We build fenced palletising cells for dairies, bottlers and food depots, and buy the robots by open tender under a three-year framework. We need a floor-standing palletising robot arm with a crate gripper, to take over lifting that injures our customers' staff. It takes small, heavy crates from a conveyor and stacks them upright, two shifts a day. About 400 are needed a year.

The robot stands on the cell's welded steel platform, where welded-on fittings may lie 2 mm out of place. It is craned in as one piece and fastened from above. Halls are at 5 to 40 °C, with dust and splashes but no hosing down. Crates have a rim that can carry them. A crate must stay held if air or power fails, and the arm must not sink. ISO 10218-1 applies; swing, shoulder and elbow need mechanical end stops. Site fitters must be able to replace wearing parts, and other tools must fit.

| Need | Target or limit |
|---|---|
| Payload, gripper included | 40 kg, centred 200 mm below the tool face and 100 mm off its axis |
| Reach, swing axis to tool axis | 2,091 mm |
| Tool-face height, 1.5 m from the swing axis | 600 to 1,350 mm above the platform |
| Swing | at least ±140° |
| Rate, with 100° between conveyor and pallet | 8 crates a minute |
| Crate | 300 × 200 mm (±5), 20 kg |
| Repeatability | ±0.5 mm |
| Mass, without controller | at most 850 kg |
| Foot, with its sockets | at most 850 × 450 mm |
| Tool face | ISO 9409-1-100-6-M8 |
| Supply | 400 V three-phase; air at 6 bar |
| Power off without re-zeroing | 6 months |
| Factory cost, without controller | at most €15,000 |

The designer's answer:

**What the crates ask of the arm**

Crates stay upright, so the tool needs three directions and a turn about the vertical: four driven axes.

Reach is 220 + 850 sin 75° + 850 + 200 = 2,091 mm: column offset, lower arm leaning 75° forward, level forearm, wrist. With the shoulder 620 mm up, the tool face reaches 1,520 mm high at 1.5 m.

- **Shoulder.** A levelled wrist only translates, so the payload's lever ends at the wrist pivot: 40 × 9.81 × 1.671 = 656 N m. With the arm's own weight I estimate 2,050 N m.
- **Elbow.** 40 × 9.81 × 0.85 = 334 N m from the payload; about 750 N m in all, also an estimate.
- **Tool axis.** At 183°/s and full reach the payload pulls outward with 40 × 3.194² × 2.091 = 853 N. At 100 mm off axis that is 85 N m.

**Keeping the crate level, and where the elbow motor sits**

| Choice | Taken | Rejected, and why |
|---|---|---|
| Levelling | Two parallelograms | A driven tilt axis must hold 40 × 9.81 × 0.3 = 118 N m of payload and the wrist's own weight all the time, so it needs a fifth drive larger than the tool axis's, and its amplifier |
| Elbow drive | On the elbow | On the column it would relieve the shoulder of its own 24.8 × 9.81 × 0.821 = 200 N m and of the elbow's 750 N m, but needs another crank, rod and set of pivots |
| Swing drive | Motor beside a hollow reducer | A motor on the axis blocks the way for 13 cables and hoses |
| Main links | Sand castings | Welded boxes need jigs and stress relief, then the same boring |

The second row is a cost decision, and the shoulder pays for it.

The wrist lever is 270 mm long and leans 36° above level. Payload tilt is 40 × 9.81 × 0.3 = 118 N m. With the forearm 20° up, the rod's lever is 270 sin 16° = 74 mm, so the payload puts 1.6 kN into the rod. At 36° the linkage would lie flat, so the controller stops at 20° and a dog meets the rod's eye at 22°. The rear link is bowed to pass the lower arm's head.

**Four drives**

Each axis has a servomotor with brake and absolute encoder, and a cycloidal reducer for low play. Swing and shoulder share one motor type.

| Axis | Needs | Motor × ratio × 0.85 | Reducer, rated | Drive peak | Speed |
|---|---|---|---|---|---|
| Swing | acceleration only | 22 × 120 × 0.85 = 2,244 N m | 1,960 | 4,000 | 183°/s |
| Shoulder | 2,050 N m | 22 × 147 × 0.85 = 2,749 | 1,950 | 4,900 | 153°/s |
| Elbow | 750 N m | 11 × 105 × 0.85 = 982 | 790 | 1,960 | 212°/s |
| Tool | 85 N m | 2.4 × 59 × 0.85 = 120 | 120 | 200 | 374°/s |

Motors stay below 4,000 rpm; the shoulder's turns at 25.5 × 147 = 3,750. Brakes hold 32 × 147 = 4,700 N m at the shoulder and 16 × 105 = 1,680 at the elbow.

The swing's 120:1 is a 24/90 gear pair times 32:1. At peak its teeth carry 4,000 / 32 / 0.1125 = 1.1 kN, modest for module 2.5 and a 25 mm face.

The lower arm is a box of about 154 × 152 mm with walls of 18 to 21 mm. Its section modulus is near 425 cm³, so 4,900 N m gives about 12 MPa; stiffness and casting govern it. Reducer main bearings also carry the links' tilting moments, to be checked against the supplier's ratings.

**Stops that bend before the castings break**

Polyurethane buffers take a slow overrun. For a full-speed crash each dog is a soft steel pin with a turned neck. The swing's 40 mm neck gives way at 40³ / 6 × 420 / 74 = 61 kN on the buffer's middle. As it bends, the contact moves up and the force rises to an estimated 100 kN, the most that the castings should see. A bent dog is drawn by the thread in its end and replaced. I estimate that the 0.07 mm press fit takes a pull near 100 kN on the swing's and shoulder's dogs, too much for the M12 in the model, so their thread must grow to M20. Whether the bosses and the base's post bear the crash must still be worked out.

**Holding a 20 kg crate**

One jaw is fixed and one slides on two rails, closing the gap from 230 to 180 mm. The 50 mm cylinder pulls π/4 × (50² − 20²) × 0.6 = 990 N. The crate alone pushes outward with 427 N at full swing speed; with braking and the jaw's mass I estimate 660 N.

Three hooks then swing under the rim. Their cylinder gives 290 N, or 290 × 23 / 32 = 210 N at the tips, against 98 N for half a crate. Check valves keep the air in if supply fails. Both valves have one coil and a return spring and rest in the holding position, so that a power cut opens neither jaw nor hooks. An open gripper shuts when power goes, so fitters must shut it before they reach in. That hazard stays open: a lockable valve to vent the trapped air isn't in the model yet and must be added.

**Materials and processes at 400 a year**

The cost limit points to sand patterns, cheap iron up to the elbow, and flat sheet for covers.

| Pieces | Material | Process and what it asks |
|---|---|---|
| Base, column, lower arm, rear link, bell crank | Ductile iron | Sand cast, machined; 1.2° draft, 3 mm stock, core openings |
| Forearm, wrist housing, upper rod | A356-T6 | Same; iron with equal walls would weigh 2.6 times as much |
| Pivot pins and shafts, tool flange, hook shaft | 42CrMo4 | Turned; bearing seats ground |
| Swing gears | 16MnCr5 | Hobbed, case-hardened |
| Caps, cable tube, stop blocks | C45 | Turned or sawn |
| Stop dogs | S355, soft | Turned, shank ground |
| Sleepers, cross bars | S235 | Sawn bar, welded into a frame |
| Covers, brackets, drum | S235 sheet | Laser-cut; bent or welded as needed |
| Jaws, skirts, hooks, port cover | Stainless 304 | Laser-cut; jaws and skirts bent |
| Adapter, gripper plate, carrier, blocks, lug | 6061-T6 | Turned, milled, sawn or laser-cut |
| Drum lid, plates | 5052-H32 | Laser-cut |
| Gaskets; jaw pad | NBR; NR | Steel-rule die |
| Encoder board | FR4 | Etched and populated |

Bought: motors, reducers, bearings, seals, buffers, rails, cylinders, valves, connectors. All four link eyes use the same kind of pin, cap and bearings.

**Standing on a rough platform**

Two sleepers are welded down and the base is bolted to them with four M20. One locating pin enters a hole, the other a slot; with 24 mm bolt holes that absorbs 2 mm in the sleepers' spacing. If one sleeper lies 2 mm out sideways, the base turns 0.27° about the first pin, which takes 1.2 mm of the bolt holes' room. There is no room for both errors at once, so two cross bars of 50 × 30 mm join the sleepers into one frame, which we weld in our works with the sleepers bolted to a gauge. The bars add 2 × 3.6 = 7 kg. A frame that lies 2 mm out takes the whole robot with it, and its positions are taught there. The bolt holes' (24 − 20) / 2 = 2 mm is left for the welds' shrinkage, which I estimate at 1 mm. The shoulder's peak moment, acting sideways, loads each bolt with 4,900 / 0.296 / 2 = 8.3 kN. Three eyebolt threads serve the crane.

**Cables that turn with the axes**

The harness loops loosely in the base and rises through a 60 mm tube. Its 0.9 m free length twists 155 / 0.9 = 172° per metre. A sleeve carries the rest past shoulder and elbow. At the tool axis, cable and hose ride on a spiral steel band in a drum, which allows ±350°.

**Assembly and service**

The column takes the swing reducer and cable tube, then joins the base, which is pinned and bolted to its sleepers. Shoulder drive, lower arm, forearm, bell crank, wrist and links follow, then harness and gripper. Pins through reamed holes zero the first three axes; a gauge zeroes the fourth. Every gearbox has oil plugs. The encoder cell sits behind a cover on the base.

**Check against the brief**

| Target | Verdict |
|---|---|
| 40 kg payload | Not yet shown. On estimate, full reach asks about 2,050 N m of the shoulder, where the motor holds 2,749 and the reducer bears 4,900 at starts and stops. Its rated 1,950 limits the cycle mean, estimated at 1,270. The elbow's estimated 750 is just 5% under its reducer's 790. Both torques, the tool axis's under swing braking and the main bearings' moments need working out from the final masses |
| Reach | Met, 2,091 mm |
| Tool-face height | Met, up to 1,520 mm; 600 is reached with the forearm 41° down |
| Swing | Met, ±155° |
| 8 a minute | To be tested; planned 6.6 s is 9 a minute |
| Crate | Gap met, 180 to 230 mm; grip, and holding without air or power, to be tested |
| ±0.5 mm | To be tested |
| Mass | Met on estimate, 759 kg with the sleepers' frame; to be weighed |
| Foot | Met, 720 × 392 mm over sleepers and connector levers |
| Tool face; other tools | Met: six M8 on a 100 mm circle, 63 mm recess, 8 mm pin hole; a spare air hose |
| Supply | Met: 400 V motors, 6 bar cylinders |
| 6 months off | Met by calculation for a fresh cell: 2,600 mAh / 0.3 mA = 361 days |
| €15,000 | Not costed; served by sand castings, iron, the elbow layout, shared motors and pivots, and sheet covers |
| Arm must not sink | Met by calculation: the brakes hold 4,700 N m against 2,050 at the shoulder, and 1,680 against 750 at the elbow |
| Fittings 2 mm out; craned in | Fittings met: the sleepers are one frame, so 2 mm on the platform moves the whole robot, and the bolt holes' 2 mm takes the frame's own 1 mm. Eyebolt threads provided; the folded robot's centre of mass and the eyebolts' loads to be calculated, then the lift to be tested |
| ISO 10218-1, dust and splashes | Stops and seals fitted; to be tested |
| Wearing parts replaced on site | To be tried, above all the glued jaw pad, seals and harness. The gripper needs its vent valve, and the arm a prop while a motor and its brake are out; neither is drawn yet, and both must be added |
| Two shifts a day, 5 to 40 °C | Not shown: life of reducers, pivots and cables, and the motors' heat, are to be calculated for the cycle |

At full reach the shoulder carries 2,050 / 1,950 = 1.05 times its reducer's rated torque. That rating sets the bearings' life in motion and doesn't limit holding, but all heavily loaded motion shortens that life. If it proves too short for the cycle, reducer and hub must grow.

A full-speed crash costs a dog and its pad. Another weak spot stays open: the column has thick places at the tower's foot that the foundry must chill, or we must core out if trial castings aren't sound.

design.py (build123d, millimetres) builds the pieces and their assembly, and ends with product, the parts list, where each made piece names the folder of its shop programs. Its other words: bodies: what moves as one, the first standing still; joins: how the copies of a body hold; joints: a tree, each at 0 in the pose drawn; stops: copies that meet at the end of a range; loops: pins that close a linkage; couples: gears, screws, belts and cables; springs: their two ends; cables: drawn only; order: each copy with the way it comes from, and how far; show: about six seconds of the product at work; stands: false if it is held, hung or bolted down; mounted: what a wall, door or bench holds; yearly: how many are made in a year; spec: the ratings, loads, sizes and flows of such a product; drives: what moves each axis; tools: tool points with their payload. Part 1 of 5:

FILE: design.py
"""Four-axis palletizing robot, 40 kg, 2091 mm reach, with a crate gripper.

x runs along the arm, y to the far side, z up. Links keep these directions, with their origin on their first axis;
round pieces lie along their own z.
"""
import math
from bisect import bisect
from collections import namedtuple
from functools import cache

from build123d import *


# ---------------------------------------------------------------- axes and linkage
SHOULDER_X, SHOULDER_Z = 220, 620
ARM, FOREARM = 850, 850
WRIST_AHEAD, WRIST_DROP = 200, 190
ELBOW_Z = SHOULDER_Z + ARM
WRIST_X = SHOULDER_X + FOREARM
TOOL_X, TOOL_Z = WRIST_X + WRIST_AHEAD, ELBOW_Z - WRIST_DROP
REAR_X, REAR_Z = -300, 160  # the rear link's pivots, from shoulder and elbow
LEVER, LEVER_ANGLE = 270, 36  # the wrist's lever and the bell crank's front arm
LEVER_X, LEVER_Z = LEVER * math.cos(math.radians(LEVER_ANGLE)), LEVER * math.sin(math.radians(LEVER_ANGLE))

# ---------------------------------------------------------------- shop sizes
DRAFT, STOCK, LEAD = 1.2, 3, 0.6  # castings' draft and machining stock; lead-in chamfer
PLAY, WIDE_PLAY, GRIP = 0.04, 0.18, 0.02  # what a close and a wide pilot are under their bores; the step of a bearing's or a dog's fit
PITCH = {3: 0.5, 4: 0.7, 5: 0.8, 6: 1, 8: 1.25, 10: 1.5, 12: 1.75, 14: 2, 16: 2, 20: 2.5}
CLEAR = {3: 3.4, 4: 4.5, 5: 5.5, 6: 6.6, 8: 9, 10: 11, 12: 13.5, 14: 15.5, 16: 17.5, 20: 22}
HEAD = {3: 5.5, 4: 7, 5: 8.5, 6: 10, 8: 13, 10: 16, 12: 18, 14: 21, 16: 24, 20: 30}  # ISO 4762
KEY = {3: 2.5, 4: 3, 5: 4, 6: 5, 8: 6, 10: 8, 12: 10, 14: 12, 16: 14, 20: 17}
Ring = namedtuple("Ring", "count m circle")  # a circle of screws

# ---------------------------------------------------------------- drives
# Reducers are measured from the seat of the case's flange: spigot toward the motor; flange, nose and output face away from it.
Reducer = namedtuple("Reducer", "outside body spigot flange nose face carrier case_screws out_screws out_depth dowel ratio")
SWING_REDUCER = Reducer(346, 290, 30, 28, 73, 85, 236, Ring(16, 12, 318), Ring(12, 16, 196), 28, 10, 32)
SHOULDER_REDUCER = Reducer(254, 208, 26, 26, 63, 77, 164, Ring(24, 10, 236), Ring(12, 14, 132), 26, 10, 147)
ELBOW_REDUCER = Reducer(190, 156, 20, 18, 48, 58, 125, Ring(16, 8, 175), Ring(12, 10, 100), 18, 8, 105)
FLANGE_REDUCER = Reducer(126, 94, 30, 10, 33, 40, 74, Ring(12, 5, 112), Ring(6, 8, 46), 16, 5, 59)
# A pilot centres each carrier and the tool, and a diamond pin only clocks it. The pin's shank is pressed into the link or the adapter, up to its head
DOWEL_HEAD, DOWEL_SHANK, DOWEL_STEP, DOWEL_LAND = 7, 14, 2, {10: 2, 8: 1.6, 5: 1}  # two lengths; what the shank is under the carrier's hole; the lands' width
SHORT_SHANK = 10  # of the pins in the tool flange and the adapter
# Motors are measured from the flange's face: IEC F165 for the 150 frame, a 90 circle and 70 pilot for the 80 frame.
Motor = namedtuple("Motor", "frame length flange screws pilot shaft reach key cap cap_length")
BIG_MOTOR = Motor(150, 215, 16, Ring(4, 10, 165), 130, 32, 42, 10, 64, 48)
ELBOW_MOTOR = Motor(150, 125, 16, Ring(4, 10, 165), 130, 28, 42, 8, 64, 52)
FLANGE_MOTOR = Motor(80, 140, 10, Ring(4, 6, 90), 70, 19, 32, 6, 48, 40)
MOTOR_PILOT = 3.5
MOTOR_SEAL_H, MOTOR_SEAL_W = 6, 4  # the section of the lip seal in each motor's pilot, which keeps the gearbox's oil from windings and brake
MODULE, WHEEL_TEETH, PINION_TEETH, BACKLASH = 2.5, 90, 24, 0.12
GEAR_CENTRES = MODULE * (WHEEL_TEETH + PINION_TEETH) / 2
PLUG, PLUG_LENGTH = 10, 8
DRAIN_R, DRAIN_D, DRAIN_RING = SWING_REDUCER.out_screws.circle / 2, 8, 10  # axis 1 drains through its carrier and the base
Bearing = namedtuple("Bearing", "bore outside width")
WHEEL_BEARING, CENTRE_BEARING = Bearing(110, 140, 16), Bearing(85, 110, 13)  # 61822 and 61817, above and below the swing wheel
WAVE_D, WAVE_BORE, WAVE_T, WAVES, WAVE_FREE, WAVE_ROOM = 139, 125, 0.8, 4, 7, 2  # the upper one floats under a wave washer, which presses with 190 N
SHAFT_SCREW, SHAFT_WASHER, SHAFT_WASHER_T = 12, 37, 3  # the main motors' centre thread, DIN 332, and its ISO 7093 washer

# ---------------------------------------------------------------- end stops and zeroing holes
# Each dog meets polyurethane squarely, with iron or steel behind it; that bears the arm's weight and a slow overrun.
# The dogs are crash pins of soft S355, pressed in. At full speed the neck bends, at about 420 MPa, which limits the force; a bent dog is drawn and renewed.
# Swing: 2.4 kJ bend it 31 degrees, with 100 kN at most. Shoulder: 1.0 kJ and 0.4 of further fall, 27 degrees, 90 kN. Elbow: 350 J, 14 degrees, 25 kN.
Dog = namedtuple("Dog", "d length sunk neck")
SWING_DOG, ARM_DOG, RISE_DOG = Dog(50, 180, 70, 40), Dog(45, 140, 60, 35), Dog(40, 153, 70, 28)
SWING_DOG_R, ARM_DOG_R, ARM_DOG_ANGLE, ARM_DOG_Y, RISE_DOG_AT = 222, 178, 187, 83, (310, 8)
DOG_SLEEVE, DOG_SLEEVE_BORE, DOG_SLEEVE_L, DOG_PULLER, DOG_GRIP = 70, 27, 22, 12, 0.05
Buffer = namedtuple("Buffer", "length width height foot m screws")
SWING_BUFFER = Buffer(80, 60, 40, 8, 8, [(-24, 0), (24, 0)])
TOWER_BUFFER, STOP_PAD = Buffer(78, 40, 28, 8, 8, SWING_BUFFER.screws), Buffer(40, 36, 24, 5, 6, [(0, 0)])
STOP_L, STOP_W, STOP_H, STOP_PAD_Z, STOP_WALL = 36, 50, 45, 26, 7  # the blocks on the shoulder's hub and the arm's head, and the wall that each stands against
STOP_M, STOP_SCREWS, STOP_SINK = 12, [(0, -11), (0, 11)], 10
ZERO_PIN, SWING_ZERO, ELBOW_ZERO = 10, (-216, 0), (106, -113)  # holes that take one pin at home
GAUGE_PIN, GAUGE_Z = 6, -100  # at home a two-pin gauge enters the wrist housing and the flange's rim from behind

# ---------------------------------------------------------------- passive pivots
# Along the eye, from its open side: seal, bearing, shoulder, bearing, tab washer, locknut, cap. Inside
Pivot = namedtuple("Pivot", "eye width shaft seat bearing cup collar seal seal_d shoulder core land nut nut_d tab keyway cap cap_screws")
LINK_PIVOT = Pivot(80, 64, 30, 55, 17, 13, 38, 7, 62, 49, 44, 10, 7, 45, 5, 6, 76, Ring(8, 5, 66))  # 32006, KM6, MB6
HUB_PIVOT = Pivot(104, 77, 45, 75, 20, 15.5, 55, 8, 80, 68, 63, 13, 10, 65, 6, 8, 98, Ring(8, 5, 87))  # 32009, KM9, MB9
CUP_GRIP, TAB_T, TAB_DEPTH, THREAD_END = 0.04, 1.25, 2.5, 1.5  # the cups are pressed into P7 seats; the cones slide on g6 journals
NUT_PITCH = 1.5
BOSS, EYE_GAP = 30, 2  # a link pin's boss, and the gap to the eye
PIN_FLANGE, PIN_FLANGE_T, PIN_SCREWS, PIN_JACKS = 74, 10, Ring(8, 6, 58), Ring(4, 5, 28)
WRIST_FLANGE, WRIST_SCREWS = 92, Ring(8, 8, 74)
CAP_T, CAP_SPIGOT = 6, 3
GREASE_GROOVE, GREASE_GROOVE_D, GREASE_HOLE, GREASE_PLUG = 5, 51, 4, 12  # the way from the nipple to the wrist's bearings
VENT_M, VENT_AT = 6, [(-32, 0)]  # a screw in each hub cap comes out while greasing

# ---------------------------------------------------------------- base
SLEEPER, SLEEPER_W, SLEEPER_T = 380, 120, 50
CROSS_BAR_W, CROSS_BAR_T, CROSS_BAR_Y, CROSS_BAR_Z = 50, 30, 130, 10  # two bars join the sleepers into one frame, clear of the platform
FOOT_Z, FOOT_T = SLEEPER_T, 32
SLEEPER_X, ANCHOR_Y = (-228, 200), 148
ANCHORS = [(x, y) for x in SLEEPER_X for y in (-ANCHOR_Y, ANCHOR_Y)]
BASE_PIN, BASE_PIN_L, BASE_PIN_AT = 16, 40, (0, 115)  # one locating pin in each sleeper
PIN_SLOT, ANCHOR_HOLE = 22, 24  # the rear pin enters a hole, the front one a slot along x, so the sleepers may lie 2 off their spacing
ANCHOR_M, ANCHOR_WASHER, ANCHOR_WASHER_T = 20, 37, 3  # ISO 7089 washers of 300 HV carry the bolts' heads over those wide holes
FRONT_EYES, REAR_EYE, EYE_M = [(150, -170), (150, 170)], (-268, 0), 16  # threads for three DIN 580 eyebolts, to crane the folded robot
FOOT = [(-438, 116), (-275, 116), (-262, 172), (-60, 172), (-30, 196), (246, 196)]  # half outline
BASE_D, BASE_WALL, BASE_TOP, BASE_PLATE = 356, 38, 250, 42
BOX_X, BOX_W, BOX_TOP, BOX_WALL = -412, 194, 212, 22
HATCH_X, HATCH_Y, HATCH_W, HATCH_H, HATCH_Z = -128, -172, 132, 116, 146
PANEL_W, PANEL_H, RIM = 184, 116, 17
PANEL_SCREWS = [(u, v) for u in (-83, 0, 83) for v in (-49, 49)]
HATCH_SCREWS = [(u, v) for u in (-57, 57) for v in (-49, 0, 49)]
FLOOR_D, FLOOR_RECESS, FLOOR_EDGE = 324, 7, 11  # the plate that closes the base from below
POST_FRONT, POST_REAR, POST_Z, POST_ANGLE = -175, -292, 284, 17.8  # the swing's stop: its buffers' faces lie so many degrees off the rear
POST_X = (POST_FRONT + POST_REAR) / 2
TUBE_D, TUBE_BORE, TUBE_FLANGE, TUBE_FLANGE_T, TUBE_TOP, TUBE_RING = 70, 60, 90, 6, 439, 73
BASE_SADDLE_X, BASE_EARTH_X = -280, -62

# ---------------------------------------------------------------- column
DECK_D, DECK_Z, DECK_TOP, HUMP_Z, HUMP_TOP = 464, BASE_TOP + SWING_REDUCER.face, 425, 436, 443
GEAR_ROOM, GEAR_ROOM_TOP, WHEEL_Z, WHEEL_FACE = 244, 408, 376, 25
MOTOR1_X, MOTOR1_Y = 0, -GEAR_CENTRES
TUBE_SEAL_Z, TUBE_SEAL_W = GEAR_ROOM_TOP + WHEEL_BEARING.width + WAVE_ROOM, 9
GLAND_Z, GLAND_W, GLAND_L, GLAND_T, GLAND_H = HUMP_Z + 5, 90, 120, 4, 20  # the cable grip that closes the tube
GLAND_SCREWS = [(u, v) for u in (-18, 18) for v in (-51, 51)]
LINES, LINE_R, EARTH_D = (7, 6.5, 9, 8, 11, 6.5, 8, 7, 6.5, 13, 13, 6.5), 20, 4  # cables and hoses round the earth wire in axis 1
GROOVE_R, GROOVE_W, GROOVE_TOP = 185, 20, 400
GROOVES = [(10, 254, GROOVE_TOP), (286, 350, GROOVE_TOP), (248, 292, 358)]  # from, to, top: the deck is cored from below, shallow under the pinion and not at the stop dog
PINION_ROOM, PINION_FLOOR = 76, WHEEL_Z - 4
SWING_PLUGS, SHOULDER_PLUGS = [(-84, -42), (80, 70)], [(85, 0), (0, -85)]
DATUM_Y, DATUM_PADS = 234, [(0, 364), (-168, 400), (-95, 690)]  # what the casting lies on
HUB_D, HUB_NEAR, HUB_FAR, HUB_SEAT = 272, -55, 44, -15
MOTOR2_Y, MOTOR2_BOSS, CHEEK_FAR = -85, 208, 20
HUB_PAD_Y, HUB_PAD_Z = 21, 764
DOG_WAY_Y, DOG_WAY = 1, (195, 234)  # the groove in the cheek that the arm's dog enters, and its angles
ZERO_X, ZERO_Z, ZERO_HOLE = 150, -68, 12  # the two lugs that line up at home
TOWER_X, TOWER_Z = SHOULDER_X + REAR_X, SHOULDER_Z + REAR_Z
TOWER_NEAR, TOWER_PANEL, TOWER_WALL, TOWER_FAR, TOWER_RECESS = -6, 12, 40, 208, 86
LINK_LOW_Y, LINK_HIGH_Y = 98, 108  # near faces of the rear link's eyes
EAR_Y, EAR_R, EAR_SLANT = 166, 54, 20
DECK_SADDLE, DECK_EARTH = (30, 168), (-24, 124)

# ---------------------------------------------------------------- lower arm
ARM_NEAR, ARM_PARTING, ARM_FAR, ARM_WALL = 52, 80, 204, 18
ARM_HUB, ARM_HEAD, ARM_REAR, HEAD_FAR = 270, 236, -20, 171
ARM_SEAT, ARM_WEB = HUB_SEAT + SHOULDER_REDUCER.face, 86
ARM_POCKET, HEAD_CUP, HEAD_POCKET = 170, 200, 140
WINDOW_Y, WINDOW_Z, WINDOW_W, WINDOW_H = 122, 107, 40, 54
ARM_CORE_HOLES = [(58, 330), (58, 560)]
LIMIT_R, LIMIT_ANGLES = 158, (51, 65, 79)
ARM_PAD_Y, ARM_PAD, ARM_PAD_HOLES, ARM_STRIP = 48, (14, 200), [(-20, 0), (20, 0)], (109, 365)
STOP_R, LUG_R, LUG_ANGLE, FOLD = 148, 174, -54, 58  # the forearm's lug meets the pad on the head when it has folded so far
ARM_SADDLES, ARM_SADDLE_X, ARM_EARTH_AT = (235, 660), 52, (10, 190)
RATING_Y, RATING_Z, RATING_W, RATING_H = 140, 290, 62, 94

# ---------------------------------------------------------------- forearm
FORE_PARTING, FORE_WALL, MOTOR3_Y, ELBOW_D, ELBOW_FAR = 16, 10, -5, 224, 46
ELBOW_SEAT, ELBOW_BOSS = 64, 192
HEAD_SEAT, HEAD_WEB = ELBOW_SEAT + ELBOW_REDUCER.face, 138
# x, bottom, top, near, far, edge radius
FORE_ROWS = [(10, -106, 104, -3, 42, 12), (70, -100, 98, -4, 42, 13), (130, -93, 91, -24, 42, 17), (200, -86, 84, -55, 41, 21), (270, -81, 78, -65, 40, 22),
             (430, -73, 68, -65, 39, 22), (620, -61, 55, -65, 36, 19), (780, -53, 48, -64, 35, 17), (FOREARM, -49, 47, -63, 34, 16)]
FORE_ROOM = (150, 775)
FORE_BANDS, FORE_BAND = [(316, 416), (622, 710)], 1.5  # raised bands round the girder, at its two pads
FORE_CORE_HOLES = [(218, 0), (394, 0), (535, 0), (690, -3)]
RISE_BOSS, RISE_BOSS_Y, FORE_LUG = 66, 43, 38
NAME_X, NAME_W, NAME_H, NIPPLE_Y = 519, 190, 68, -50
FORE_PAD_Y, TIP_NEAR, TIP_FAR = -68, -66, 37
BRACKET_X, BRACKET_W, BRACKET_H = 361, 66, 98
BRACKET_SCREWS = [(u, v) for u in (-12, 22) for v in (-38, 38)]
CLAMP_X, CLAMP_Z, CLAMP_W, CLAMP_H = 681, -4, 100, 58
CLAMP_SCREWS = [(u, v) for u in (-38, 38) for v in (-20, 20)]

# ---------------------------------------------------------------- links
CRANK_NEAR, CRANK_HUB_Y = 174, 160
LINK_BOW, LINK_DEPTH, LINK_NEAR, LINK_FAR, LINK_RIBS, LINK_PAD = 118, 52, 114, 158, (118, 425, 732), 2
ROD_DEPTH, ROD_NEAR, ROD_FAR, ROD_RIB, ROD_RIBS = 40, 132, 166, 185, 4
ROD_REAR_Y, ROD_FRONT_Y = CRANK_NEAR - EYE_GAP - LINK_PIVOT.width, 126

# ---------------------------------------------------------------- wrist, from the flange's axis at the pivot's height
TRAY_Z, TRAY_LOW, TRAY_REAR, TRAY_FRONT, TRAY_NEAR, TRAY_FAR, TRAY_WALL = -36, -45, -68, 64, -124, 130, 11
MOTOR4_Z, BLOCK_W, BLOCK_Z = -34, 128, TOOL_Z - ELBOW_Z + 38 + FLANGE_REDUCER.face
WRIST_EYE_Y, WRIST_PAD_Y, WRIST_PLUG = 42, -121, (-10, -76)
PORT_D, PORT_Z, PORT_SCREWS = 28, -84, [(-8, 0), (8, 0)]  # the cover over the oil plug
LEVER_Y = ROD_FRONT_Y - EYE_GAP - BOSS
WRIST_PAD_SCREWS = [(-28, -26), (34, -26)]
GUIDE_X, GUIDE_SCREWS = 24, (82, 102)
CLIP_SCREW_Y, CLIP_REACH, CLIP_BORE, CLIP_T = 64, 14, 13.5, 2

# ---------------------------------------------------------------- covers and brackets
THICK, SHEET, THIN = 6, 3, 2
GASKET, GASKET_SEATED = 2, 1.6
Housing = namedtuple("Housing", "u flange body cutout screws")  # bulkhead housings, upright on the connector plate
POWER_HOUSING, SIGNAL_HOUSING = Housing(-50, 113, 93, 82, 103), Housing(50, 93, 73, 65, 83)  # sizes 16B and 10B
HOUSINGS, HOUSING_W, HOUSING_CUTOUT = (POWER_HOUSING, SIGNAL_HOUSING), 43, 35
AIR_INLETS, EARTH = [(0, -27), (0, 1)], (0, 28)
BOARD_W, BOARD_H, BOARD_T, STANDOFF = 84, 68, 1.6, 12
BOARD_SCREWS = [(u, v) for u in (-37, 37) for v in (-29, 29)]
BOARD_PLUGS, BOARD_INLET = [(24, v) for v in (-8, 2, 12, 22)], (-33, 4)
BOARD_CELL, CELL_RIVETS = (0, -23.5), [(-23.2, 6), (23.2, -6)]  # the AA cell's holder is riveted on
GUARD_H, GUARD_END, GUARD_START = 66, 184, 104  # from the elbow motor's flange
GUARD_SCREWS, HOLDER_SCREWS = [(114, -20), (114, 20)], [(30, 34), (76, 34)]
HOLDER_T, HOLDER_MIDDLE, HOLDER_SADDLE = 8, 100, 106
BULKHEAD_X, BULKHEAD_OUT, BULKHEAD_LOW, BULKHEAD_HIGH = 322, -170, -8, 118
SOCKETS = [(y, z) for z in (96, 58) for y in (-142, -102)]
UNIONS = [(y, 18) for y in (-138, -106)]
SOCKET_M = 16
UNION_M, UNION_PITCH, UNION_THREAD, UNION_FLATS, UNION_NUT = 16, 1, 16, 19, 5  # bulkhead unions M16 x 1 for 8 mm tube
PANEL_EARTH, SHELF_EARTH, LUG_T = (-122, 77), -100, 1.6
CLAMP_T, SMALL_SADDLE, SMALL_SADDLE_SCREWS, SLEEVE = 8, 25, [(-22, 0), (22, 0)], 50
SHELF_Z, SHELF_OUT, SHELF_REAR, SHELF_FRONT, WRIST_SADDLE = -62, -172, -118, 52, (-98, -2)
SHELF_Y, SHELF_SOCKET, SHELF_UNIONS = -150, -46, (-10, 24)
GUIDE_W, GUIDE_OUT, GUIDE_Z = 26, 196, -146

# ---------------------------------------------------------------- tool flange: ISO 9409-1-100-6-M8
FLANGE_D, FLANGE_T, FLANGE_RECESS, FLANGE_BORE, FLANGE_SCREWS, FLANGE_DOWEL = 125, 16, 63, 25, Ring(6, 8, 100), 8
FLANGE_HEIGHT = BLOCK_Z - FLANGE_REDUCER.face + WRIST_DROP

# ---------------------------------------------------------------- gripper, from the tool flange
ADAPTER_T, NECK, ADAPTER_SCREWS = 14, 76, Ring(4, 8, 54)
DRUM_D, DRUM_LOW, DRUM_H = 300, -18, 50
# Between the drum's deck and a lid that hangs from the guide, a spiral band carries the tool's lines on edge
DRUM_DECK_T, LID_Z, LID_BORE, LID_D, LID_SCREWS, LID_SINK = 1.5, 31, 132, 288, [(GUIDE_X, 92), (GUIDE_X, 132)], 9
BAND_T, BAND_H, BAND_EYE, BAND_Z, LINE_D = 1, 14, 5, FLANGE_T, 6
BAND_START, BAND_PIN_R = math.degrees(math.atan2(CLIP_SCREW_Y, GUIDE_X)), math.hypot(GUIDE_X, CLIP_SCREW_Y)
BAND_ROWS = [(0, BAND_PIN_R - BAND_EYE), (360, 82), (720, 94), (1080, 108), (1440, 132), (1560, 145)]  # degrees from the inner eye, radius
BAND_STUD, BAND_STUD_L, SPACER_D, BAND_SLEEVE = 7.2, 14, 8, 16
DRUM_WAY_R, DRUM_WAY_ANGLE, DRUM_WAY_D = 132, 130, 22  # where the lines leave the drum
PLATE_Z, PLATE_T, PLATE_X, PLATE_Y, SKIRT_H = -71, 10, 96, 161, 59
PLATE_LOW = PLATE_Z - PLATE_T
SKIRT_LONG, SKIRT_SHORT = (-148, -56, 44, 140), (-60, 60)
JAW_T, JAW_W, JAW_FLANGE, JAW_LOW, FIXED_Y, MOVING_Y = 5, 184, 26, -310, -122, 118
NARROW_FLANGE, NARROW_FROM = 20, -160
JAW_OPEN, JAW_SHUT, CRATE = 0, -50, 200  # 230 to 180 between jaw and pad: crates of 300 x 200 and 20 kg may give 18 before the piston bottoms
BLOCK_X, BLOCK_L, BLOCK_T, BLOCK_H = 60, 50, 20, 46
BLOCK_BOLTS, BLOCK_TAPS = [(-7, 0), (7, 0)], [(u, z) for u in (-17, 17) for z in (-91, -119)]
FIXED_JAW_SCREWS = [(x + u, z) for x in (-BLOCK_X, BLOCK_X) for u, z in BLOCK_TAPS]
RAIL_X, RAIL_Y, RAIL_L, RAIL_HOLES = 62, 38, 190, [(0, 40 * k) for k in range(-2, 3)]  # size 15 miniature rails
CARRIAGE_H, CARRIAGES, CARRIAGE_SCREWS = 16, (28, 88), [(u, v) for u in (-12.5, 12.5) for v in (-12.5, 12.5)]
CARRIER_T, CARRIER_BAR, CARRIER_LIP, CARRIER_H = 26.5, 30, 14, 50
CARRIER_Z = PLATE_LOW - CARRIAGE_H
CARRIER_TAPS = [(side * x, CARRIER_Z - down) for x, down in ((62, 10), (50, CARRIER_H - 8), (72, CARRIER_H - 8)) for side in (-1, 1)]  # two rows, close to the jaw's flanges
RAM_BORE, RAM_W, RAM_H, RAM_REAR, RAM_L, RAM_ROD = 50, 68, 62, -120, 90, 20
RAM_Z, RAM_SCREWS = PLATE_LOW - RAM_H / 2, [(u, RAM_REAR + v) for u in (-29, 29) for v in (12, RAM_L - 12)]
HOOKS, HOOK_T, HOOK_SHAFT, HOOK_OUT, HOOK_Z, HOOK_EYE = (-52, 0, 52), 12, 10, 15, -272, (23, 10)
HOOK_BORE, HOOK_STROKE, HOOK_SWING = 25, 2 * HOOK_EYE[1], 2 * math.degrees(math.atan2(HOOK_EYE[1], HOOK_EYE[0]))
FINGER_REACH, FINGER_DROP, SLOT_W, SLOT_H, SLOT_Z = 32, 8, 15, 30, -289  # a crate's rim lies on the fingers, level with the pad's upper half
LUG_Z, LUG_SCREWS, FORK_PIN = -141, (-132, -146), 6
SPARE_SLOTS_Z, PAD_W, PAD_H, PAD_T = -212, 164, 52, 10
VALVE_AT, VALVE_SCREWS, VALVE_INLET, SILENCER_AT = (16, -104), [(-38, -30), (38, -30)], 28, (-30, -34, 21)
JUNCTION_AT, JUNCTION_SCREWS = (50, 112), [(-46, -25), (-46, 25)]
SENSOR_AT, SENSOR_PITCH, HOSE_WAYS = (76, -76), 1, [(-28, 140), (-62, -74)]


# ================================================================ planes and features
def facing(normal, x_dir):
    return lambda x=0, y=0, z=0: Plane((x, y, z), x_dir, normal)


top, under = facing((0, 0, 1), (1, 0, 0)), facing((0, 0, -1), (1, 0, 0))
near, far = facing((0, -1, 0), (1, 0, 0)), facing((0, 1, 0), (1, 0, 0))
front, rear = facing((1, 0, 0), (0, 1, 0)), facing((-1, 0, 0), (0, 1, 0))
CENTRE = [(0, 0)]
HANG, STAND = (Align.CENTER, Align.CENTER, Align.MAX), (Align.CENTER, Align.CENTER, Align.MIN)
features = []  # what the machines cut, in the order of the design; the programs are written from it


def polar(r, angle):
    return r * math.cos(math.radians(angle)), r * math.sin(math.radians(angle))


def spots(ring):
    """The screws of a ring, which straddle its x axis."""
    return [polar(ring.circle / 2, (k + 0.5) * 360 / ring.count) for k in range(ring.count)]


def spun(profile):
    with BuildPart() as part:
        with BuildSketch(Plane.XZ):
            Polygon(*profile, align=None)
        revolve(axis=Axis.Z)
    return part.part


def cut_at(plane, points, tool):
    add([plane.location * Pos(*point) * tool for point in points], mode=Mode.SUBTRACT)


def spot_face(name, plane, d, over=12):
    """A round face, machined down to the plane."""
    cut_at(plane, CENTRE, spun([(0, 0), (d / 2, 0), (d / 2, over), (0, over)]))
    features.append(dict(kind="bore", name=name, plane=plane, d=d, depth=0, over=over, lead=0, fit=False))


def pad_face(name, plane, length, width, over=12):
    """An oblong face, machined down to the plane."""
    with BuildSketch(plane, mode=Mode.PRIVATE) as pad:
        RectangleRounded(length, width, 6.5)
    extrude(pad.sketch, over, dir=plane.z_dir, mode=Mode.SUBTRACT)
    features.append(dict(kind="pad", name=name, plane=plane, length=length, width=width, over=over))


def bore(name, plane, d, depth, fit=True, lead=LEAD, over=0):
    """A flat-bottomed bore with a lead-in."""
    mouth = [(d / 2, -lead), (d / 2 + lead, 0)] if lead else []
    cut_at(plane, CENTRE, spun([(0, -depth), (d / 2, -depth), *mouth, (d / 2 + lead, over + 0.01), (0, over + 0.01)]))
    features.append(dict(kind="bore", name=name, plane=plane, d=d, depth=depth, over=over, lead=lead, fit=fit))


def drilled(name, plane, points, d, depth, reamed=False, over=0):
    cut_at(plane, points, spun([(0, -depth), (d / 2, -depth), (d / 2, over + 0.01), (0, over + 0.01)]))
    features.append(dict(kind="ream" if reamed else "drill", name=name, plane=plane.offset(over), points=points, d=d, depth=depth + over))


def countersunk(name, plane, points, d, depth, rim):
    drilled(name, plane, points, d, depth)
    cut_at(plane, points, spun([(0, -rim / 2), (rim / 2, 0), (0, 0)]))
    features[-1]["countersink"] = rim


def tapped(name, plane, points, m, depth, hole=None, over=0, pitch=None):
    """Threads to that depth, in a core hole that goes three pitches further, or as far as given."""
    pitch = pitch or PITCH[m]
    core, hole = round(m - pitch + 0.01, 1), hole or depth + 3 * pitch
    deeper = [(0, -hole), (core / 2, -hole), (core / 2, -depth)] if hole > depth else [(0, -depth)]
    cut_at(plane, points, spun([*deeper, (m / 2, -depth), (m / 2, over + 0.01), (0, over + 0.01)]))
    features.append(dict(kind="tap", name=name, plane=plane.offset(over), points=points, m=m, pitch=pitch, d=core, thread=depth + over, depth=hole + over))


def notch(name, plane, width, depth):
    """An open slot along the plane's x, whose round end is centred on the origin."""
    cut_at(plane, CENTRE, prism(oblong(width, 0, 3 * width, width, width / 2 - 0.01), top(z=-depth), depth))
    features.append(dict(kind="notch", name=name, plane=plane, width=width, depth=depth))


def outline(corners=(), discs=(), blend=0):
    """A side view: a polygon of (x, z, corner radius) and discs (x, z, diameter), with blends where they meet."""
    with BuildSketch() as shape:
        if corners:
            Polygon(*[c[:2] for c in corners], align=None)
            for x, z, radius in (c for c in corners if len(c) > 2):
                fillet(shape.vertices().sort_by_distance((x, z, 0))[0], radius)
        for x, z, d in discs:
            with Locations((x, z)):
                Circle(d / 2)
        if blend:
            edges = shape.edges()
            way = lambda v: [e.tangent_at(end) for e in edges for end in (0, 1) if (e.position_at(end) - Vector(v)).length < 1e-4]
            fillet([v for v in shape.vertices() if abs(way(v)[0].dot(way(v)[1])) < 0.9999], blend)
    return shape.face()


def oblong(x, z, length, width, radius, angle=0):
    with BuildSketch() as shape:
        with Locations((x, z)):
            RectangleRounded(length, width, radius, rotation=angle)
    return shape.face()


def tapered(face, plane, height, edge=0):
    """A pattern's boss: the outline drawn from the plane with draft, and rounded at its crown."""
    with BuildPart() as part:
        extrude(face if face.normal_at().Z > 0 else -face, height, taper=DRAFT)
        if edge:
            fillet(part.edges().group_by(Axis.Z)[-1], edge)
    return plane.location * part.part


def drawn(face, y0, parting, y1, edge=0):
    """A side view drawn both ways from the parting."""
    with BuildPart() as part:
        add(tapered(face, near(y=parting), parting - y0, min(edge, parting - y0 - 1)))
        add(tapered(face, near(y=parting), y1 - parting, min(edge, y1 - parting - 1)).mirror(near(y=parting)))
    return part.part


def blend(part, solid, radius):
    """Adds a solid to a casting, and rounds the inside corners that it makes."""
    add(solid)
    sides, middles = {}, [edge @ 0.5 for edge in part.edges(Select.NEW)]
    for face in part.faces():
        for edge in face.edges():
            sides.setdefault(edge, []).append(face)
    new = [edge for edge in part.edges() if any(edge @ 0.5 == middle for middle in middles)]
    kinks = [sides[edge][0].normal_at(edge @ 0.5) - sides[edge][-1].normal_at(edge @ 0.5) for edge in new]
    fillet([edge for edge, kink in zip(new, kinks) if kink.length > 0.1 and part.part.is_inside(edge @ 0.5 + kink.normalized() * 0.05)], radius)


def prism(face, plane, length):
    with BuildPart() as part:
        extrude(face, length, dir=(0, 0, 1))
    return plane.location * part.part


def block(x0, x1, y0, y1, z0, z1):
    return Solid.make_box(x1 - x0, y1 - y0, z1 - z0, Plane((x0, y0, z0)))


def barrel(plane, d, length):
    return Solid.make_cylinder(d / 2, length, plane)


def between(rows, x):
    """The row at x, on curves that pass through the given rows without overshooting them."""
    k = min(max(bisect([row[0] for row in rows], x) - 1, 0), len(rows) - 2)
    rate = lambda i: [(b - a) / (rows[i + 1][0] - rows[i][0]) for a, b in zip(rows[i], rows[i + 1])]
    slope = lambda i: [2 * p * q / (p + q) if p * q > 0 else 0 for p, q in zip(rate(max(i - 1, 0)), rate(min(i, len(rows) - 2)))]
    h = rows[k + 1][0] - rows[k][0]
    t = (x - rows[k][0]) / h
    return [(1 + 2 * t) * (1 - t) ** 2 * a + t * (1 - t) ** 2 * h * p + t * t * (3 - 2 * t) * b + t * t * (t - 1) * h * q
            for a, b, p, q in zip(rows[k], rows[k + 1], slope(k), slope(k + 1))]


def beam(rows, parting, x0, x1, wall=0, count=22):
    """A box girder along x, lofted through rounded sections with draft from the parting; with a wall, the room inside it."""
    wires = []
    for k in range(count):
        x, low, high, y0, y1, radius = between(rows, x0 + (x1 - x0) * k / (count - 1))
        low, high, y0, y1, radius = low + wall, high - wall, y0 + wall, y1 - wall, max(radius - wall, 5)
        lean = lambda y: abs(y - parting) * math.tan(math.radians(DRAFT + 0.2))
        corners = [(parting, low), (y1, low + lean(y1)), (y1, high - lean(y1)), (parting, high), (y0, high - lean(y0)), (y0, low + lean(y0))]
        face = Face(Wire.make_polygon(corners))
        for y in (y0, y1):
            face = face.fillet_2d(min(radius, abs(y - parting) - 2), [v for v in face.vertices() if abs(v.X - y) < 1e-6])
        wires.append(front(x) * face.outer_wire())
    return Solid.make_loft(wires)


# ================================================================ castings
# Each link is first its casting, with stock, and then the casting as machined.
def eye_seats(pivot, mouth):
    """The seal's seat, two bearing seats against a bored shoulder, and the cap's threads; mouth is the open side."""
    back = Plane(mouth.origin - mouth.z_dir * pivot.width, mouth.x_dir, -mouth.z_dir)
    first = pivot.seal + 1 + pivot.bearing
    spot_face("seal side", mouth, pivot.eye + 4)
    bore("seal seat", mouth, pivot.seal_d, pivot.seal)
    bore("bearing seat", mouth.offset(-pivot.seal), pivot.seat - CUP_GRIP, first - pivot.seal)
    spot_face("cap face", back, pivot.eye + 4)
    bore("bearing seat", back, pivot.seat - CUP_GRIP, pivot.width - first - pivot.land)
    bore("shoulder", mouth.offset(-first), pivot.shoulder, pivot.land + 1, fit=False, lead=0)
    tapped("cap screws", back, spots(pivot.cap_screws), pivot.cap_screws.m, 12)


def dog_seat(dog, seat):
    bore("stop dog", seat, dog.d - GRIP, dog.sunk)


def stop_seat(seat, hole=None):
    """A stop block's seat, whose wall on +x takes the blow."""
    pad_face("stop block's seat", Plane(seat.location * Pos(-8, 0)), STOP_L + 16, STOP_W + 24)
    tapped("stop block screws", seat, STOP_SCREWS, STOP_M, 22, hole=hole)


def pin_seat(seat, d=LINK_PIVOT.eye + 4):
    """The flange face, pilot bore and threads of a link pin."""
    spot_face("pin flange face", seat, d)
    bore("pin bore", seat, LINK_PIVOT.collar, BOSS + STOCK + 1)
    tapped("pin screws", seat, spots(PIN_SCREWS), PIN_SCREWS.m, 17)


def motor_seat(motor, seat, clearance, depth, thread=7):
    bore("motor pilot", seat, motor.pilot, MOTOR_PILOT + 1)
    bore("shaft way", seat.offset(-MOTOR_PILOT - 1), clearance, depth - MOTOR_PILOT - 1, fit=False, lead=0)
    tapped("motor screws", seat, spots(motor.screws), motor.screws.m, motor.screws.m + thread)


def turned_by(plane, angle):
    return plane.rotated((0, 0, angle)) if abs(plane.z_dir.Z) > 0.5 else Plane(plane.origin, plane.x_dir.rotate(Axis((0, 0, 0), plane.z_dir), angle), plane.z_dir)


BASE_PARTING = FOOT_Z - STOCK
FLOOR_FACE = under(z=FOOT_Z + FLOOR_RECESS)
FLOOR_SCREWS = [*(polar(FLOOR_D / 2 - FLOOR_EDGE, 40 * k) for k in range(-3, 4)),
                *((x, side * y) for x, y in ((-170, BOX_W / 2 - FLOOR_EDGE), (-285, BOX_W / 2 - FLOOR_EDGE), (BOX_X + FLOOR_EDGE, 70)) for side in (-1, 1))]
PANEL, HATCH = rear(BOX_X, 0, HATCH_Z), near(HATCH_X, HATCH_Y, HATCH_Z)
BASE_PINS = [(x + BASE_PIN_AT[0], BASE_PIN_AT[1]) for x in SLEEPER_X]
BASE_SADDLE, BASE_EARTH = turned_by(under(BASE_SADDLE_X, 0, BOX_TOP - BOX_WALL - 1), 90), under(BASE_EARTH_X, 0, BASE_TOP - BASE_PLATE)
SADDLE_SCREWS = [(-38, 0), (38, 0)]
BASE_DRAIN = far(0, BASE_D / 2 - 4, BASE_TOP - BASE_PLATE / 2)


def post_flank(side):
    """The seat of a swing buffer, on the post's drafted flank."""
    along, out = Vector(*polar(1, 180 - side * POST_ANGLE)), Vector(*polar(1, side * (90 - POST_ANGLE)))
    return Plane(along * SWING_DOG_R - out * SWING_BUFFER.height + Vector(0, 0, POST_Z - SWING_BUFFER.width / 2 - 2), along, out + Vector(0, 0, math.tan(math.radians(DRAFT))))


POST_FLANKS = [post_flank(side) for side in (-1, 1)]


@cache
def base_skin():
    floor, rise = top(z=BASE_PARTING), lambda z: z - BASE_PARTING
    with BuildPart() as part:
        add(tapered(outline([*((x, -y, 14) for x, y in FOOT), *((x, y, 14) for x, y in FOOT[::-1])]), floor, rise(FOOT_Z + FOOT_T + STOCK), 5))
        blend(part, tapered(outline(discs=[(0, 0, BASE_D)]), floor, rise(BASE_TOP + 6 + STOCK), 6), 8)
        blend(part, tapered(oblong(BOX_X / 2 - 6, 0, -BOX_X + 4, BOX_W + 8, 10), floor, rise(BOX_TOP), 9), 8)
        blend(part, tapered(oblong(HATCH_X, HATCH_Y / 2 - 3, HATCH_W + 14, -HATCH_Y + 6, 6), floor, rise(BOX_TOP - 2), 5), 4)
        # the swing's stop post
        post = [(x, POST_FLANKS[1].intersect(Axis((x, 0, BASE_PARTING), (0, 1, 0))).Y) for x in (POST_FRONT, POST_REAR)]
        blend(part, tapered(outline([*((x, y, 8) for x, y in post), *((x, -y, 8) for x, y in post[::-1])]), floor, rise(POST_Z + STOCK), 2), 3)
        for angle in (-62, -18, 18, 62):  # ribs
            blend(part, tapered(oblong(*polar(BASE_D / 2, angle), 64, 22, 10, angle), floor, rise(BOX_TOP - 30), 6), 8)
        add(block(BOX_X - 30, BOX_X, -BOX_W, BOX_W, FOOT_Z + FOOT_T + STOCK, BOX_TOP + 1), mode=Mode.SUBTRACT)
        add(block(HATCH_X - HATCH_W / 2 - 10, HATCH_X + HATCH_W / 2 + 10, HATCH_Y - 14, HATCH_Y, FOOT_Z + FOOT_T + STOCK, BOX_TOP + 1), mode=Mode.SUBTRACT)
    return part.part


@cache
def base_room():
    floor = top(z=BASE_PARTING - 1)
    with BuildPart() as part:
        add(tapered(outline(discs=[(0, 0, BASE_D - 2 * BASE_WALL)]), floor, BASE_TOP - BASE_PLATE - STOCK - BASE_PARTING + 1, 10))
        add(tapered(oblong((BOX_X + BOX_WALL) / 2, 0, -BOX_X - BOX_WALL, BOX_W - 2 * BOX_WALL, 12), floor, BOX_TOP - BOX_WALL - BASE_PARTING, 10))
        add(prism(oblong(0, 0, PANEL_W - 2 * RIM - 4, PANEL_H - 2 * RIM, 10), PANEL.offset(-50), 51))
        add(prism(oblong(0, 0, HATCH_W - 2 * RIM, HATCH_H - 2 * RIM, 10), HATCH.offset(-120), 121))
        add(barrel(top(z=BOX_TOP - 10), TUBE_BORE + 4, 58))
    return part.part


def make_base():
    deck = top(z=BASE_TOP + 6)
    with BuildPart() as part:
        add(base_skin())
        add(base_room(), mode=Mode.SUBTRACT)
        pad_face("underside", under((FOOT[0][0] + FOOT[-1][0]) / 2, 0, FOOT_Z), FOOT[-1][0] - FOOT[0][0] + 8, 2 * FOOT[-1][1] + 8)
        bore("floor recess", under(z=FOOT_Z), FLOOR_D, FLOOR_RECESS, fit=False, lead=0)
        pad_face("floor recess", under(BOX_X / 2 - 55, 0, FLOOR_FACE.origin.Z), -BOX_X - 110, BOX_W, over=FLOOR_RECESS + 1)
        tapped("floor screws", FLOOR_FACE, FLOOR_SCREWS, 6, 12)
        spot_face("screw heads' face", under(z=BASE_TOP - BASE_PLATE), SWING_REDUCER.out_screws.circle + 32, over=STOCK + 1)
        spot_face("top face", deck, BASE_D - 2)
        bore("reducer pilot", deck, SWING_REDUCER.carrier, 6)
        bore("tube flange seat", top(z=BASE_TOP), TUBE_FLANGE, TUBE_FLANGE_T)
        drilled("reducer screws", top(z=BASE_TOP), spots(SWING_REDUCER.out_screws), CLEAR[SWING_REDUCER.out_screws.m], BASE_PLATE)
        drilled("reducer dowel", top(z=BASE_TOP), [(SWING_REDUCER.out_screws.circle / 2, 0)], SWING_REDUCER.dowel - DOWEL_STEP, DOWEL_SHANK + 5, reamed=True)
        drilled("oil way", top(z=BASE_TOP), [(0, DRAIN_R)], DRAIN_D, BASE_PLATE / 2)
        tapped("drain plug", BASE_DRAIN, CENTRE, PLUG, 12, hole=BASE_DRAIN.origin.Y - DRAIN_R + 6, over=1)
        post = top(z=POST_Z)
        pad_face("post's top", top(POST_X, 0, POST_Z), 130, 130)
        drilled("zeroing hole", post, [SWING_ZERO], ZERO_PIN, 14, reamed=True)
        tapped("rear eyebolt", post, [REAR_EYE], EYE_M, 30)
        for flank in POST_FLANKS:
            tapped("buffer screws", flank, SWING_BUFFER.screws, SWING_BUFFER.m, 14)
        for x, y in FRONT_EYES:
            spot_face("eyebolt face", top(x, y, FOOT_Z + FOOT_T), 38, over=STOCK + 1)
        tapped("front eyebolts", under(z=FOOT_Z), FRONT_EYES, EYE_M, FOOT_T, hole=FOOT_T)
        sunk = BASE_PIN_L / 2 + 2
        drilled("locating hole", under(*BASE_PINS[0], FOOT_Z), CENTRE, BASE_PIN, sunk, reamed=True)
        pad_face("locating slot", under(*BASE_PINS[1], FOOT_Z + sunk), PIN_SLOT, BASE_PIN + PLAY, over=sunk + 1)
        tapped("earth screw", BASE_EARTH, CENTRE, 6, 14)
        tapped("harness saddle", BASE_SADDLE, SADDLE_SCREWS, 6, 12)
        for x, y in ANCHORS:
            spot_face("anchor face", top(x, y, FOOT_Z + FOOT_T), 40, over=STOCK + 1)
        drilled("anchor holes", under(z=FOOT_Z), ANCHORS, ANCHOR_HOLE, FOOT_T)
        tapped("connector plate screws", PANEL, PANEL_SCREWS, 6, 10)
        tapped("board cover screws", HATCH, HATCH_SCREWS, 6, 10)
    return part.part


HUB_PAD, EAR_PAD = top(SHOULDER_X, HUB_PAD_Y, HUB_PAD_Z), top(TOWER_X, (EAR_Y + TOWER_FAR) / 2, TOWER_Z).rotated((0, EAR_SLANT, 0)).offset(EAR_R)
EAR_SEAT = Plane(EAR_PAD.location * Rot(-DRAFT, 0, 0))
DECK_DOG, COLUMN_EARTH = under(SWING_DOG_R, 0, DECK_Z - 4), top(*DECK_EARTH, HUMP_Z + 3)
DECK_PAD = top(*DECK_SADDLE, HUMP_TOP - DECK_SADDLE[1] * math.tan(math.radians(DRAFT))).rotated((-DRAFT, 0, 0))  # as cast

TOWER_BACK = [(TOWER_X - 122, DECK_Z + 12, 10), (TOWER_X + 14, DECK_Z + 12, 10), (TOWER_X + 14, 520, 120), (TOWER_X + 55, 660, 120)]
GLAND = top(z=GLAND_Z)
COLUMN_GATE = near(0, -DECK_D / 2, 390)  # the gear case's face, which takes the sprue
LIFTING_EYE, COLUMN_ZERO = near(TOWER_X - 83, TOWER_NEAR + 1, 684), near(SHOULDER_X + ZERO_X, -12, SHOULDER_Z + ZERO_Z)
TOWER_BLANK = near(TOWER_X + 12, TOWER_PANEL, 728)  # a spare thread for the user's fittings, closed by a screw


@cache
def column_skin():
    slope = DECK_D / 2 * math.tan(math.radians(DRAFT))
    keel = [(-DECK_D, DECK_Z - 9.5 + 2 * slope), (0, DECK_Z - 9.5), (DECK_D, DECK_Z - 9.5 + 2 * slope), (DECK_D, HUMP_Z), (-DECK_D, HUMP_Z)]
    hub = (SHOULDER_X, SHOULDER_Z)
    with BuildPart() as deck:
        with BuildSketch(Plane.XZ):
            add(outline([(0, DECK_Z - 20), (DECK_D / 2, DECK_Z - 20), (DECK_D / 2, DECK_TOP - 12, 22), (GEAR_ROOM / 2, DECK_TOP + 2), (0, DECK_TOP + 2)]))
        revolve(axis=Axis.Z)
        add(prism(outline(keel), front(-DECK_D), 2 * DECK_D), mode=Mode.INTERSECT)
    with BuildPart() as part:
        add(deck.part)
        # the gear case under motor 1, and the pad for the harness
        blend(part, drawn(outline([(-108, 380), (108, 380), (108, HUMP_TOP, 10), (-108, HUMP_TOP, 10)]), MOTOR1_Y - 82, 0, 194, 8), 5)
        # the cheek, its hub and the boss of motor 2
        blend(part, drawn(outline([(52, 350), (268, 350, 16), (268, 440, 60), (330, 545), (100, 660)], [(*hub, HUB_D - 2)], 30), HUB_NEAR + 1, 0, CHEEK_FAR, 10), 5)
        blend(part, drawn(outline(discs=[(*hub, HUB_D)]), HUB_NEAR, 0, HUB_FAR, 8), 10)
        blend(part, drawn(outline([(96, 380), (236, 380), (236, 450, 60), (300, 590), (122, 640)], [(*hub, MOTOR2_BOSS)], 30), MOTOR2_Y - STOCK, 0, 10, 12), 4)
        add(drawn(outline([(300, 500), (SHOULDER_X + ZERO_X + 22, SHOULDER_Z + ZERO_Z - 8, 14), (SHOULDER_X + ZERO_X + 14, SHOULDER_Z + ZERO_Z + 30, 8), (330, 590)]), -12, 0, HUB_FAR - 2, 5))
        blend(part, drawn(oblong(SHOULDER_X + 10, HUB_PAD_Z + STOP_WALL - 28, STOP_L + 32, 56, 4), -6, 0, HUB_FAR - 1, 3), 6)
        add(drawn(oblong(SWING_DOG_R + 8, DECK_Z + 36, 80, SWING_DOG.sunk + 16, 6), -46, 0, 46, 6))  # the boss of the swing's dog
        with BuildSketch(mode=Mode.PRIVATE) as dog_way:
            SlotArc(Edge.make_circle(ARM_DOG_R, start_angle=DOG_WAY[0], end_angle=DOG_WAY[1]), ARM_DOG.neck + 10)
        add(tapered(dog_way.face(), near(SHOULDER_X, CHEEK_FAR + 1, SHOULDER_Z), CHEEK_FAR + 1 - DOG_WAY_Y, 4), mode=Mode.SUBTRACT)
        # the tower of the rear link: two walls, a web and the pin's boss
        arch = [*TOWER_BACK, (TOWER_X + 55, TOWER_Z), (TOWER_X - 52, TOWER_Z + 16), (TOWER_X - 76, 700, 60)]
        blend(part, drawn(outline(arch, [(TOWER_X, TOWER_Z, 112)], 20), TOWER_NEAR, 0, TOWER_WALL, 5), 5)
        blend(part, drawn(oblong(TOWER_X - 76, 684, 40, 56, 14), TOWER_NEAR + 1, 0, TOWER_WALL - 6, 4), 5)
        blend(part, tapered(outline(discs=[(0, 0, 102)]), far(TOWER_X, TOWER_WALL - 6, TOWER_Z), LINK_LOW_Y - EYE_GAP - TOWER_WALL + 6, 6), 8)
        crown = [EAR_PAD.from_local_coords((u, 0, (TOWER_FAR - EAR_Y) / 2 * math.tan(math.radians(DRAFT)))) for u in (48, -48)]
        ear = [*TOWER_BACK, (crown[0].X, crown[0].Z, 6), (crown[1].X, crown[1].Z, 6), (TOWER_X - 62, TOWER_Z + 10, 40), (TOWER_X - 76, 700, 60)]
        add(tapered(outline(ear), near(y=EAR_Y), TOWER_FAR - EAR_Y, 4).mirror(near(y=EAR_Y)))
        web = [(TOWER_X - 118, DECK_Z + 16), (TOWER_X + 10, DECK_Z + 16), (TOWER_X + 10, 430), (TOWER_X - 76, 430, 12), (TOWER_X - 42, 696, 10), (TOWER_X - 73, 696, 10)]
        add(prism(outline(web), near(y=EAR_Y + 10), EAR_Y - 10))
        blend(part, [tapered(outline(discs=[(0, 0, 40)]), far(x, TOWER_FAR - 6, z), DATUM_Y - TOWER_FAR + 6, 3) for x, z in DATUM_PADS], 5)
        add(tapered(oblong(0, 0, 190, 90, 8), COLUMN_GATE.offset(-32), 32 + STOCK, 3))
    return part.part


@cache
def column_rooms():
    """The cores of the swing gear with the deck's hollow and the dog's seat, of the shoulder's reducer and of the tower's two eyes."""
    low, hub = DECK_Z - 12, far(SHOULDER_X, 0, SHOULDER_Z)
    spigot, r, roof = DECK_Z + SWING_REDUCER.spigot, SWING_REDUCER.body / 2 - STOCK, GEAR_ROOM_TOP + WHEEL_BEARING.width - STOCK
    gears = spun([(0, low), (r, low), (r, spigot), (GEAR_ROOM / 2, spigot), (GEAR_ROOM / 2, GEAR_ROOM_TOP - 8), (GEAR_ROOM / 2 - 8, GEAR_ROOM_TOP),
                  (WHEEL_BEARING.outside / 2 - STOCK, GEAR_ROOM_TOP), (WHEEL_BEARING.outside / 2 - STOCK, roof), (TUBE_D / 2 + 3, roof), (TUBE_D / 2 + 3, GLAND_Z + 5), (0, GLAND_Z + 5)])
    with BuildPart() as hollow:
        for start, end, crown in GROOVES:
            with BuildPart() as groove:
                with BuildSketch(top(z=low - 8)):
                    SlotArc(Edge.make_circle(GROOVE_R, start_angle=start, end_angle=end), GROOVE_W - 2 * (crown < GROOVE_TOP))
                extrude(amount=crown - low + 8)
                fillet(groove.edges().group_by(Axis.Z)[-1], 8)
        add(prism(oblong(0, 0, GLAND_W + 4, GLAND_L + 4, 28), GLAND, 5))  # the cable grip's seat lies under the tower, where no cutter reaches
        add(barrel(top(MOTOR1_X, MOTOR1_Y, PINION_FLOOR + STOCK), PINION_ROOM - 2 * STOCK, GEAR_ROOM_TOP - PINION_FLOOR - 2 * STOCK))
        add(barrel(DECK_DOG.offset(STOCK - SWING_DOG.sunk), SWING_DOG.d - 2 * STOCK, SWING_DOG.sunk + 10))
        add(prism(outline([(GROOVE_R - 24, GROOVE_TOP - 14, 6), (GROOVE_R + 3, GROOVE_TOP - 14, 6), (GROOVE_R + 3, GROOVE_TOP + 14, 8), (222, GROOVE_TOP + 14, 12),
                           (222, 477, 12), (112, 500, 12), (112, 440, 12)]), near(y=-6), 56))
    floor, r = HUB_SEAT - SHOULDER_REDUCER.spigot - 4, SHOULDER_REDUCER.body / 2 - STOCK
    cup = SHOULDER_REDUCER.outside / 2 + 1 - STOCK
    reducer = hub.location * spun([(0, floor), (r - 9, floor), (r, floor + 9), (r, HUB_SEAT + STOCK), (cup, HUB_SEAT + STOCK), (cup, HUB_FAR + 1), (0, HUB_FAR + 1)])
    seat = LINK_LOW_Y - EYE_GAP - BOSS - STOCK
    eyes = far(TOWER_X, 0, TOWER_Z).location * spun([(0, TOWER_NEAR - 1), (TOWER_RECESS / 2, TOWER_NEAR - 1), (TOWER_RECESS / 2, seat), (15, seat), (15, LINK_LOW_Y),
                                                      (TOWER_RECESS / 2, LINK_LOW_Y), (TOWER_RECESS / 2, TOWER_FAR + 1), (0, TOWER_FAR + 1)])
    panel = outline([(TOWER_X - 62, 600, 12), (TOWER_X + 12, 600, 12), (TOWER_X + 42, 690, 40), (TOWER_X + 42, TOWER_Z), (TOWER_X - 42, TOWER_Z)])
    return hollow.part + gears, reducer, eyes + prism(panel, near(y=TOWER_PANEL), TOWER_PANEL - TOWER_NEAR + 1)


def make_column():
    seat, motor2 = far(SHOULDER_X, HUB_SEAT, SHOULDER_Z), near(SHOULDER_X, MOTOR2_Y, SHOULDER_Z)
    with BuildPart() as part:
        add(column_skin())
        add(list(column_rooms()), mode=Mode.SUBTRACT)
        spot_face("underside", under(z=DECK_DOG.origin.Z), DECK_D + 4)
        spot_face("reducer 1 face", under(z=DECK_Z), 2 * GROOVE_R)
        bore("reducer 1 spigot", under(z=DECK_Z), SWING_REDUCER.body, SWING_REDUCER.spigot + 2)
        bore("wheel bearing seat", under(z=GEAR_ROOM_TOP), WHEEL_BEARING.outside, WHEEL_BEARING.width + WAVE_ROOM)
        bore("tube seal seat", under(z=TUBE_SEAL_Z), TUBE_FLANGE, TUBE_SEAL_W)
        tapped("reducer 1 screws", under(z=DECK_Z), spots(SWING_REDUCER.case_screws), SWING_REDUCER.case_screws.m, 22)
        pad_face("stop dog face", under(SWING_DOG_R + 26, 0, DECK_DOG.origin.Z), 64, 110)
        dog_seat(SWING_DOG, DECK_DOG)
        drilled("zeroing hole", under(*SWING_ZERO, DECK_DOG.origin.Z), CENTRE, ZERO_PIN, DECK_TOP - DECK_Z, reamed=True)
        tapped("cable grip screws", GLAND, GLAND_SCREWS, 5, 9.5, hole=11)
        pad_face("motor 1 face", top(MOTOR1_X, MOTOR1_Y, HUMP_Z), BIG_MOTOR.frame + 6, BIG_MOTOR.frame + 6)
        motor_seat(BIG_MOTOR, top(MOTOR1_X, MOTOR1_Y, HUMP_Z), PINION_ROOM, HUMP_Z - PINION_FLOOR)
        tapped("oil plugs", top(z=HUMP_Z + 5), SWING_PLUGS, PLUG, 12, hole=HUMP_Z + 5 - WHEEL_Z - WHEEL_FACE + 4, over=2)
        tapped("harness saddle", DECK_PAD, SADDLE_SCREWS, 6, 12)
        spot_face("earth face", COLUMN_EARTH, 24)
        tapped("earth screw", COLUMN_EARTH, CENTRE, 6, 14)
        stop_seat(HUB_PAD, hole=22)
        tapped("buffer screws", EAR_SEAT, TOWER_BUFFER.screws, TOWER_BUFFER.m, 23, hole=23)
        spot_face("motor 2 face", motor2, MOTOR2_BOSS + 6, over=STOCK + 1)
        motor_seat(BIG_MOTOR, motor2, 70, HUB_SEAT - SHOULDER_REDUCER.spigot - MOTOR2_Y)
        tapped("oil plugs", motor2, SHOULDER_PLUGS, PLUG, 12, hole=HUB_SEAT - SHOULDER_REDUCER.spigot - MOTOR2_Y)
        bore("reducer 2 room and face", seat.offset(HUB_FAR - HUB_SEAT), SHOULDER_REDUCER.outside + 2, HUB_FAR - HUB_SEAT, fit=False, lead=0)
        bore("reducer 2 spigot", seat, SHOULDER_REDUCER.body, SHOULDER_REDUCER.spigot + 1)
        ring, m = spots(SHOULDER_REDUCER.case_screws), SHOULDER_REDUCER.case_screws.m
        blind = [(u, v) for u, v in ring if v > 30 and u < 60]  # those behind the foot of the motor's boss
        tapped("reducer 2 screws", seat, [point for point in ring if point not in blind], m, 22, hole=HUB_SEAT - HUB_NEAR + 3)
        tapped("reducer 2 screws", seat, blind, m, 22)
        pad_face("gear case face", COLUMN_GATE, 214, 114)
        pin_seat(near(TOWER_X, LINK_LOW_Y - EYE_GAP - BOSS, TOWER_Z), PIN_FLANGE + 4)
        drilled("zeroing hole", COLUMN_ZERO, CENTRE, ZERO_HOLE, HUB_FAR + 12, reamed=True)
        tapped("eye for lifting the casting", LIFTING_EYE, CENTRE, 12, TOWER_WALL - TOWER_NEAR, hole=TOWER_WALL - TOWER_NEAR, over=1)
        tapped("spare thread", TOWER_BLANK, CENTRE, 8, 14)
    return part.part


def arm_side(inset=0):
    """The lower arm from the side: a straight front, and a back that flares into hub and head."""
    hub, head = ARM_HUB / 2, ARM_HEAD / 2
    corners = [(0, 0), (hub - 0.5, 0), (hub - 0.5, ARM - 110, 300), (head - 4, ARM + 24), (0, ARM), (-92, ARM - 66), (ARM_REAR, ARM - 150, 130), (ARM_REAR, 300, 700), (-50, 110)]
    return outline(corners, [(0, 0, ARM_HUB), (0, ARM, ARM_HEAD)], 45)


def arm_front(wall=0):
    """The lower arm from the front: full depth between the thin hub and the head."""
    y = ARM_FAR - wall
    return outline([(0, -200), (ARM_WEB + 6, -200), (ARM_WEB + 6, -56, 40), (168, 2, 50), (174, 58, 70), (y, 118, 70), (y, ARM - 122, 50), (HEAD_FAR, ARM - 70, 50), (HEAD_FAR, ARM + 200), (0, ARM + 200)])


FOLDED = turned_by(near(z=ARM), LUG_ANGLE - FOLD - 90)  # y runs out along the folded lug's face, x on in its way
ELBOW_STOP = Plane(FOLDED.location * Pos(STOP_PAD.height + STOP_L / 2, STOP_R, -FORE_LUG / 2 - STOP_PAD_Z))
ARM_LUG, ARM_LUG_T, ARM_FIXTURE = FOLDED.offset(6 - ARM_PARTING), 34, [(92, r) for r in (96, 114, 132)]
ARM_DOG_SEAT = near(polar(ARM_DOG_R, ARM_DOG_ANGLE)[0], ARM_DOG_Y, polar(ARM_DOG_R, ARM_DOG_ANGLE)[1])
ARM_EARTH = turned_by(far(ARM_EARTH_AT[0], ARM_FAR - 1, ARM_EARTH_AT[1]), 180)
ARM_SADDLE_SEATS = [far(ARM_SADDLE_X, ARM_FAR + 3, z) for z in ARM_SADDLES]
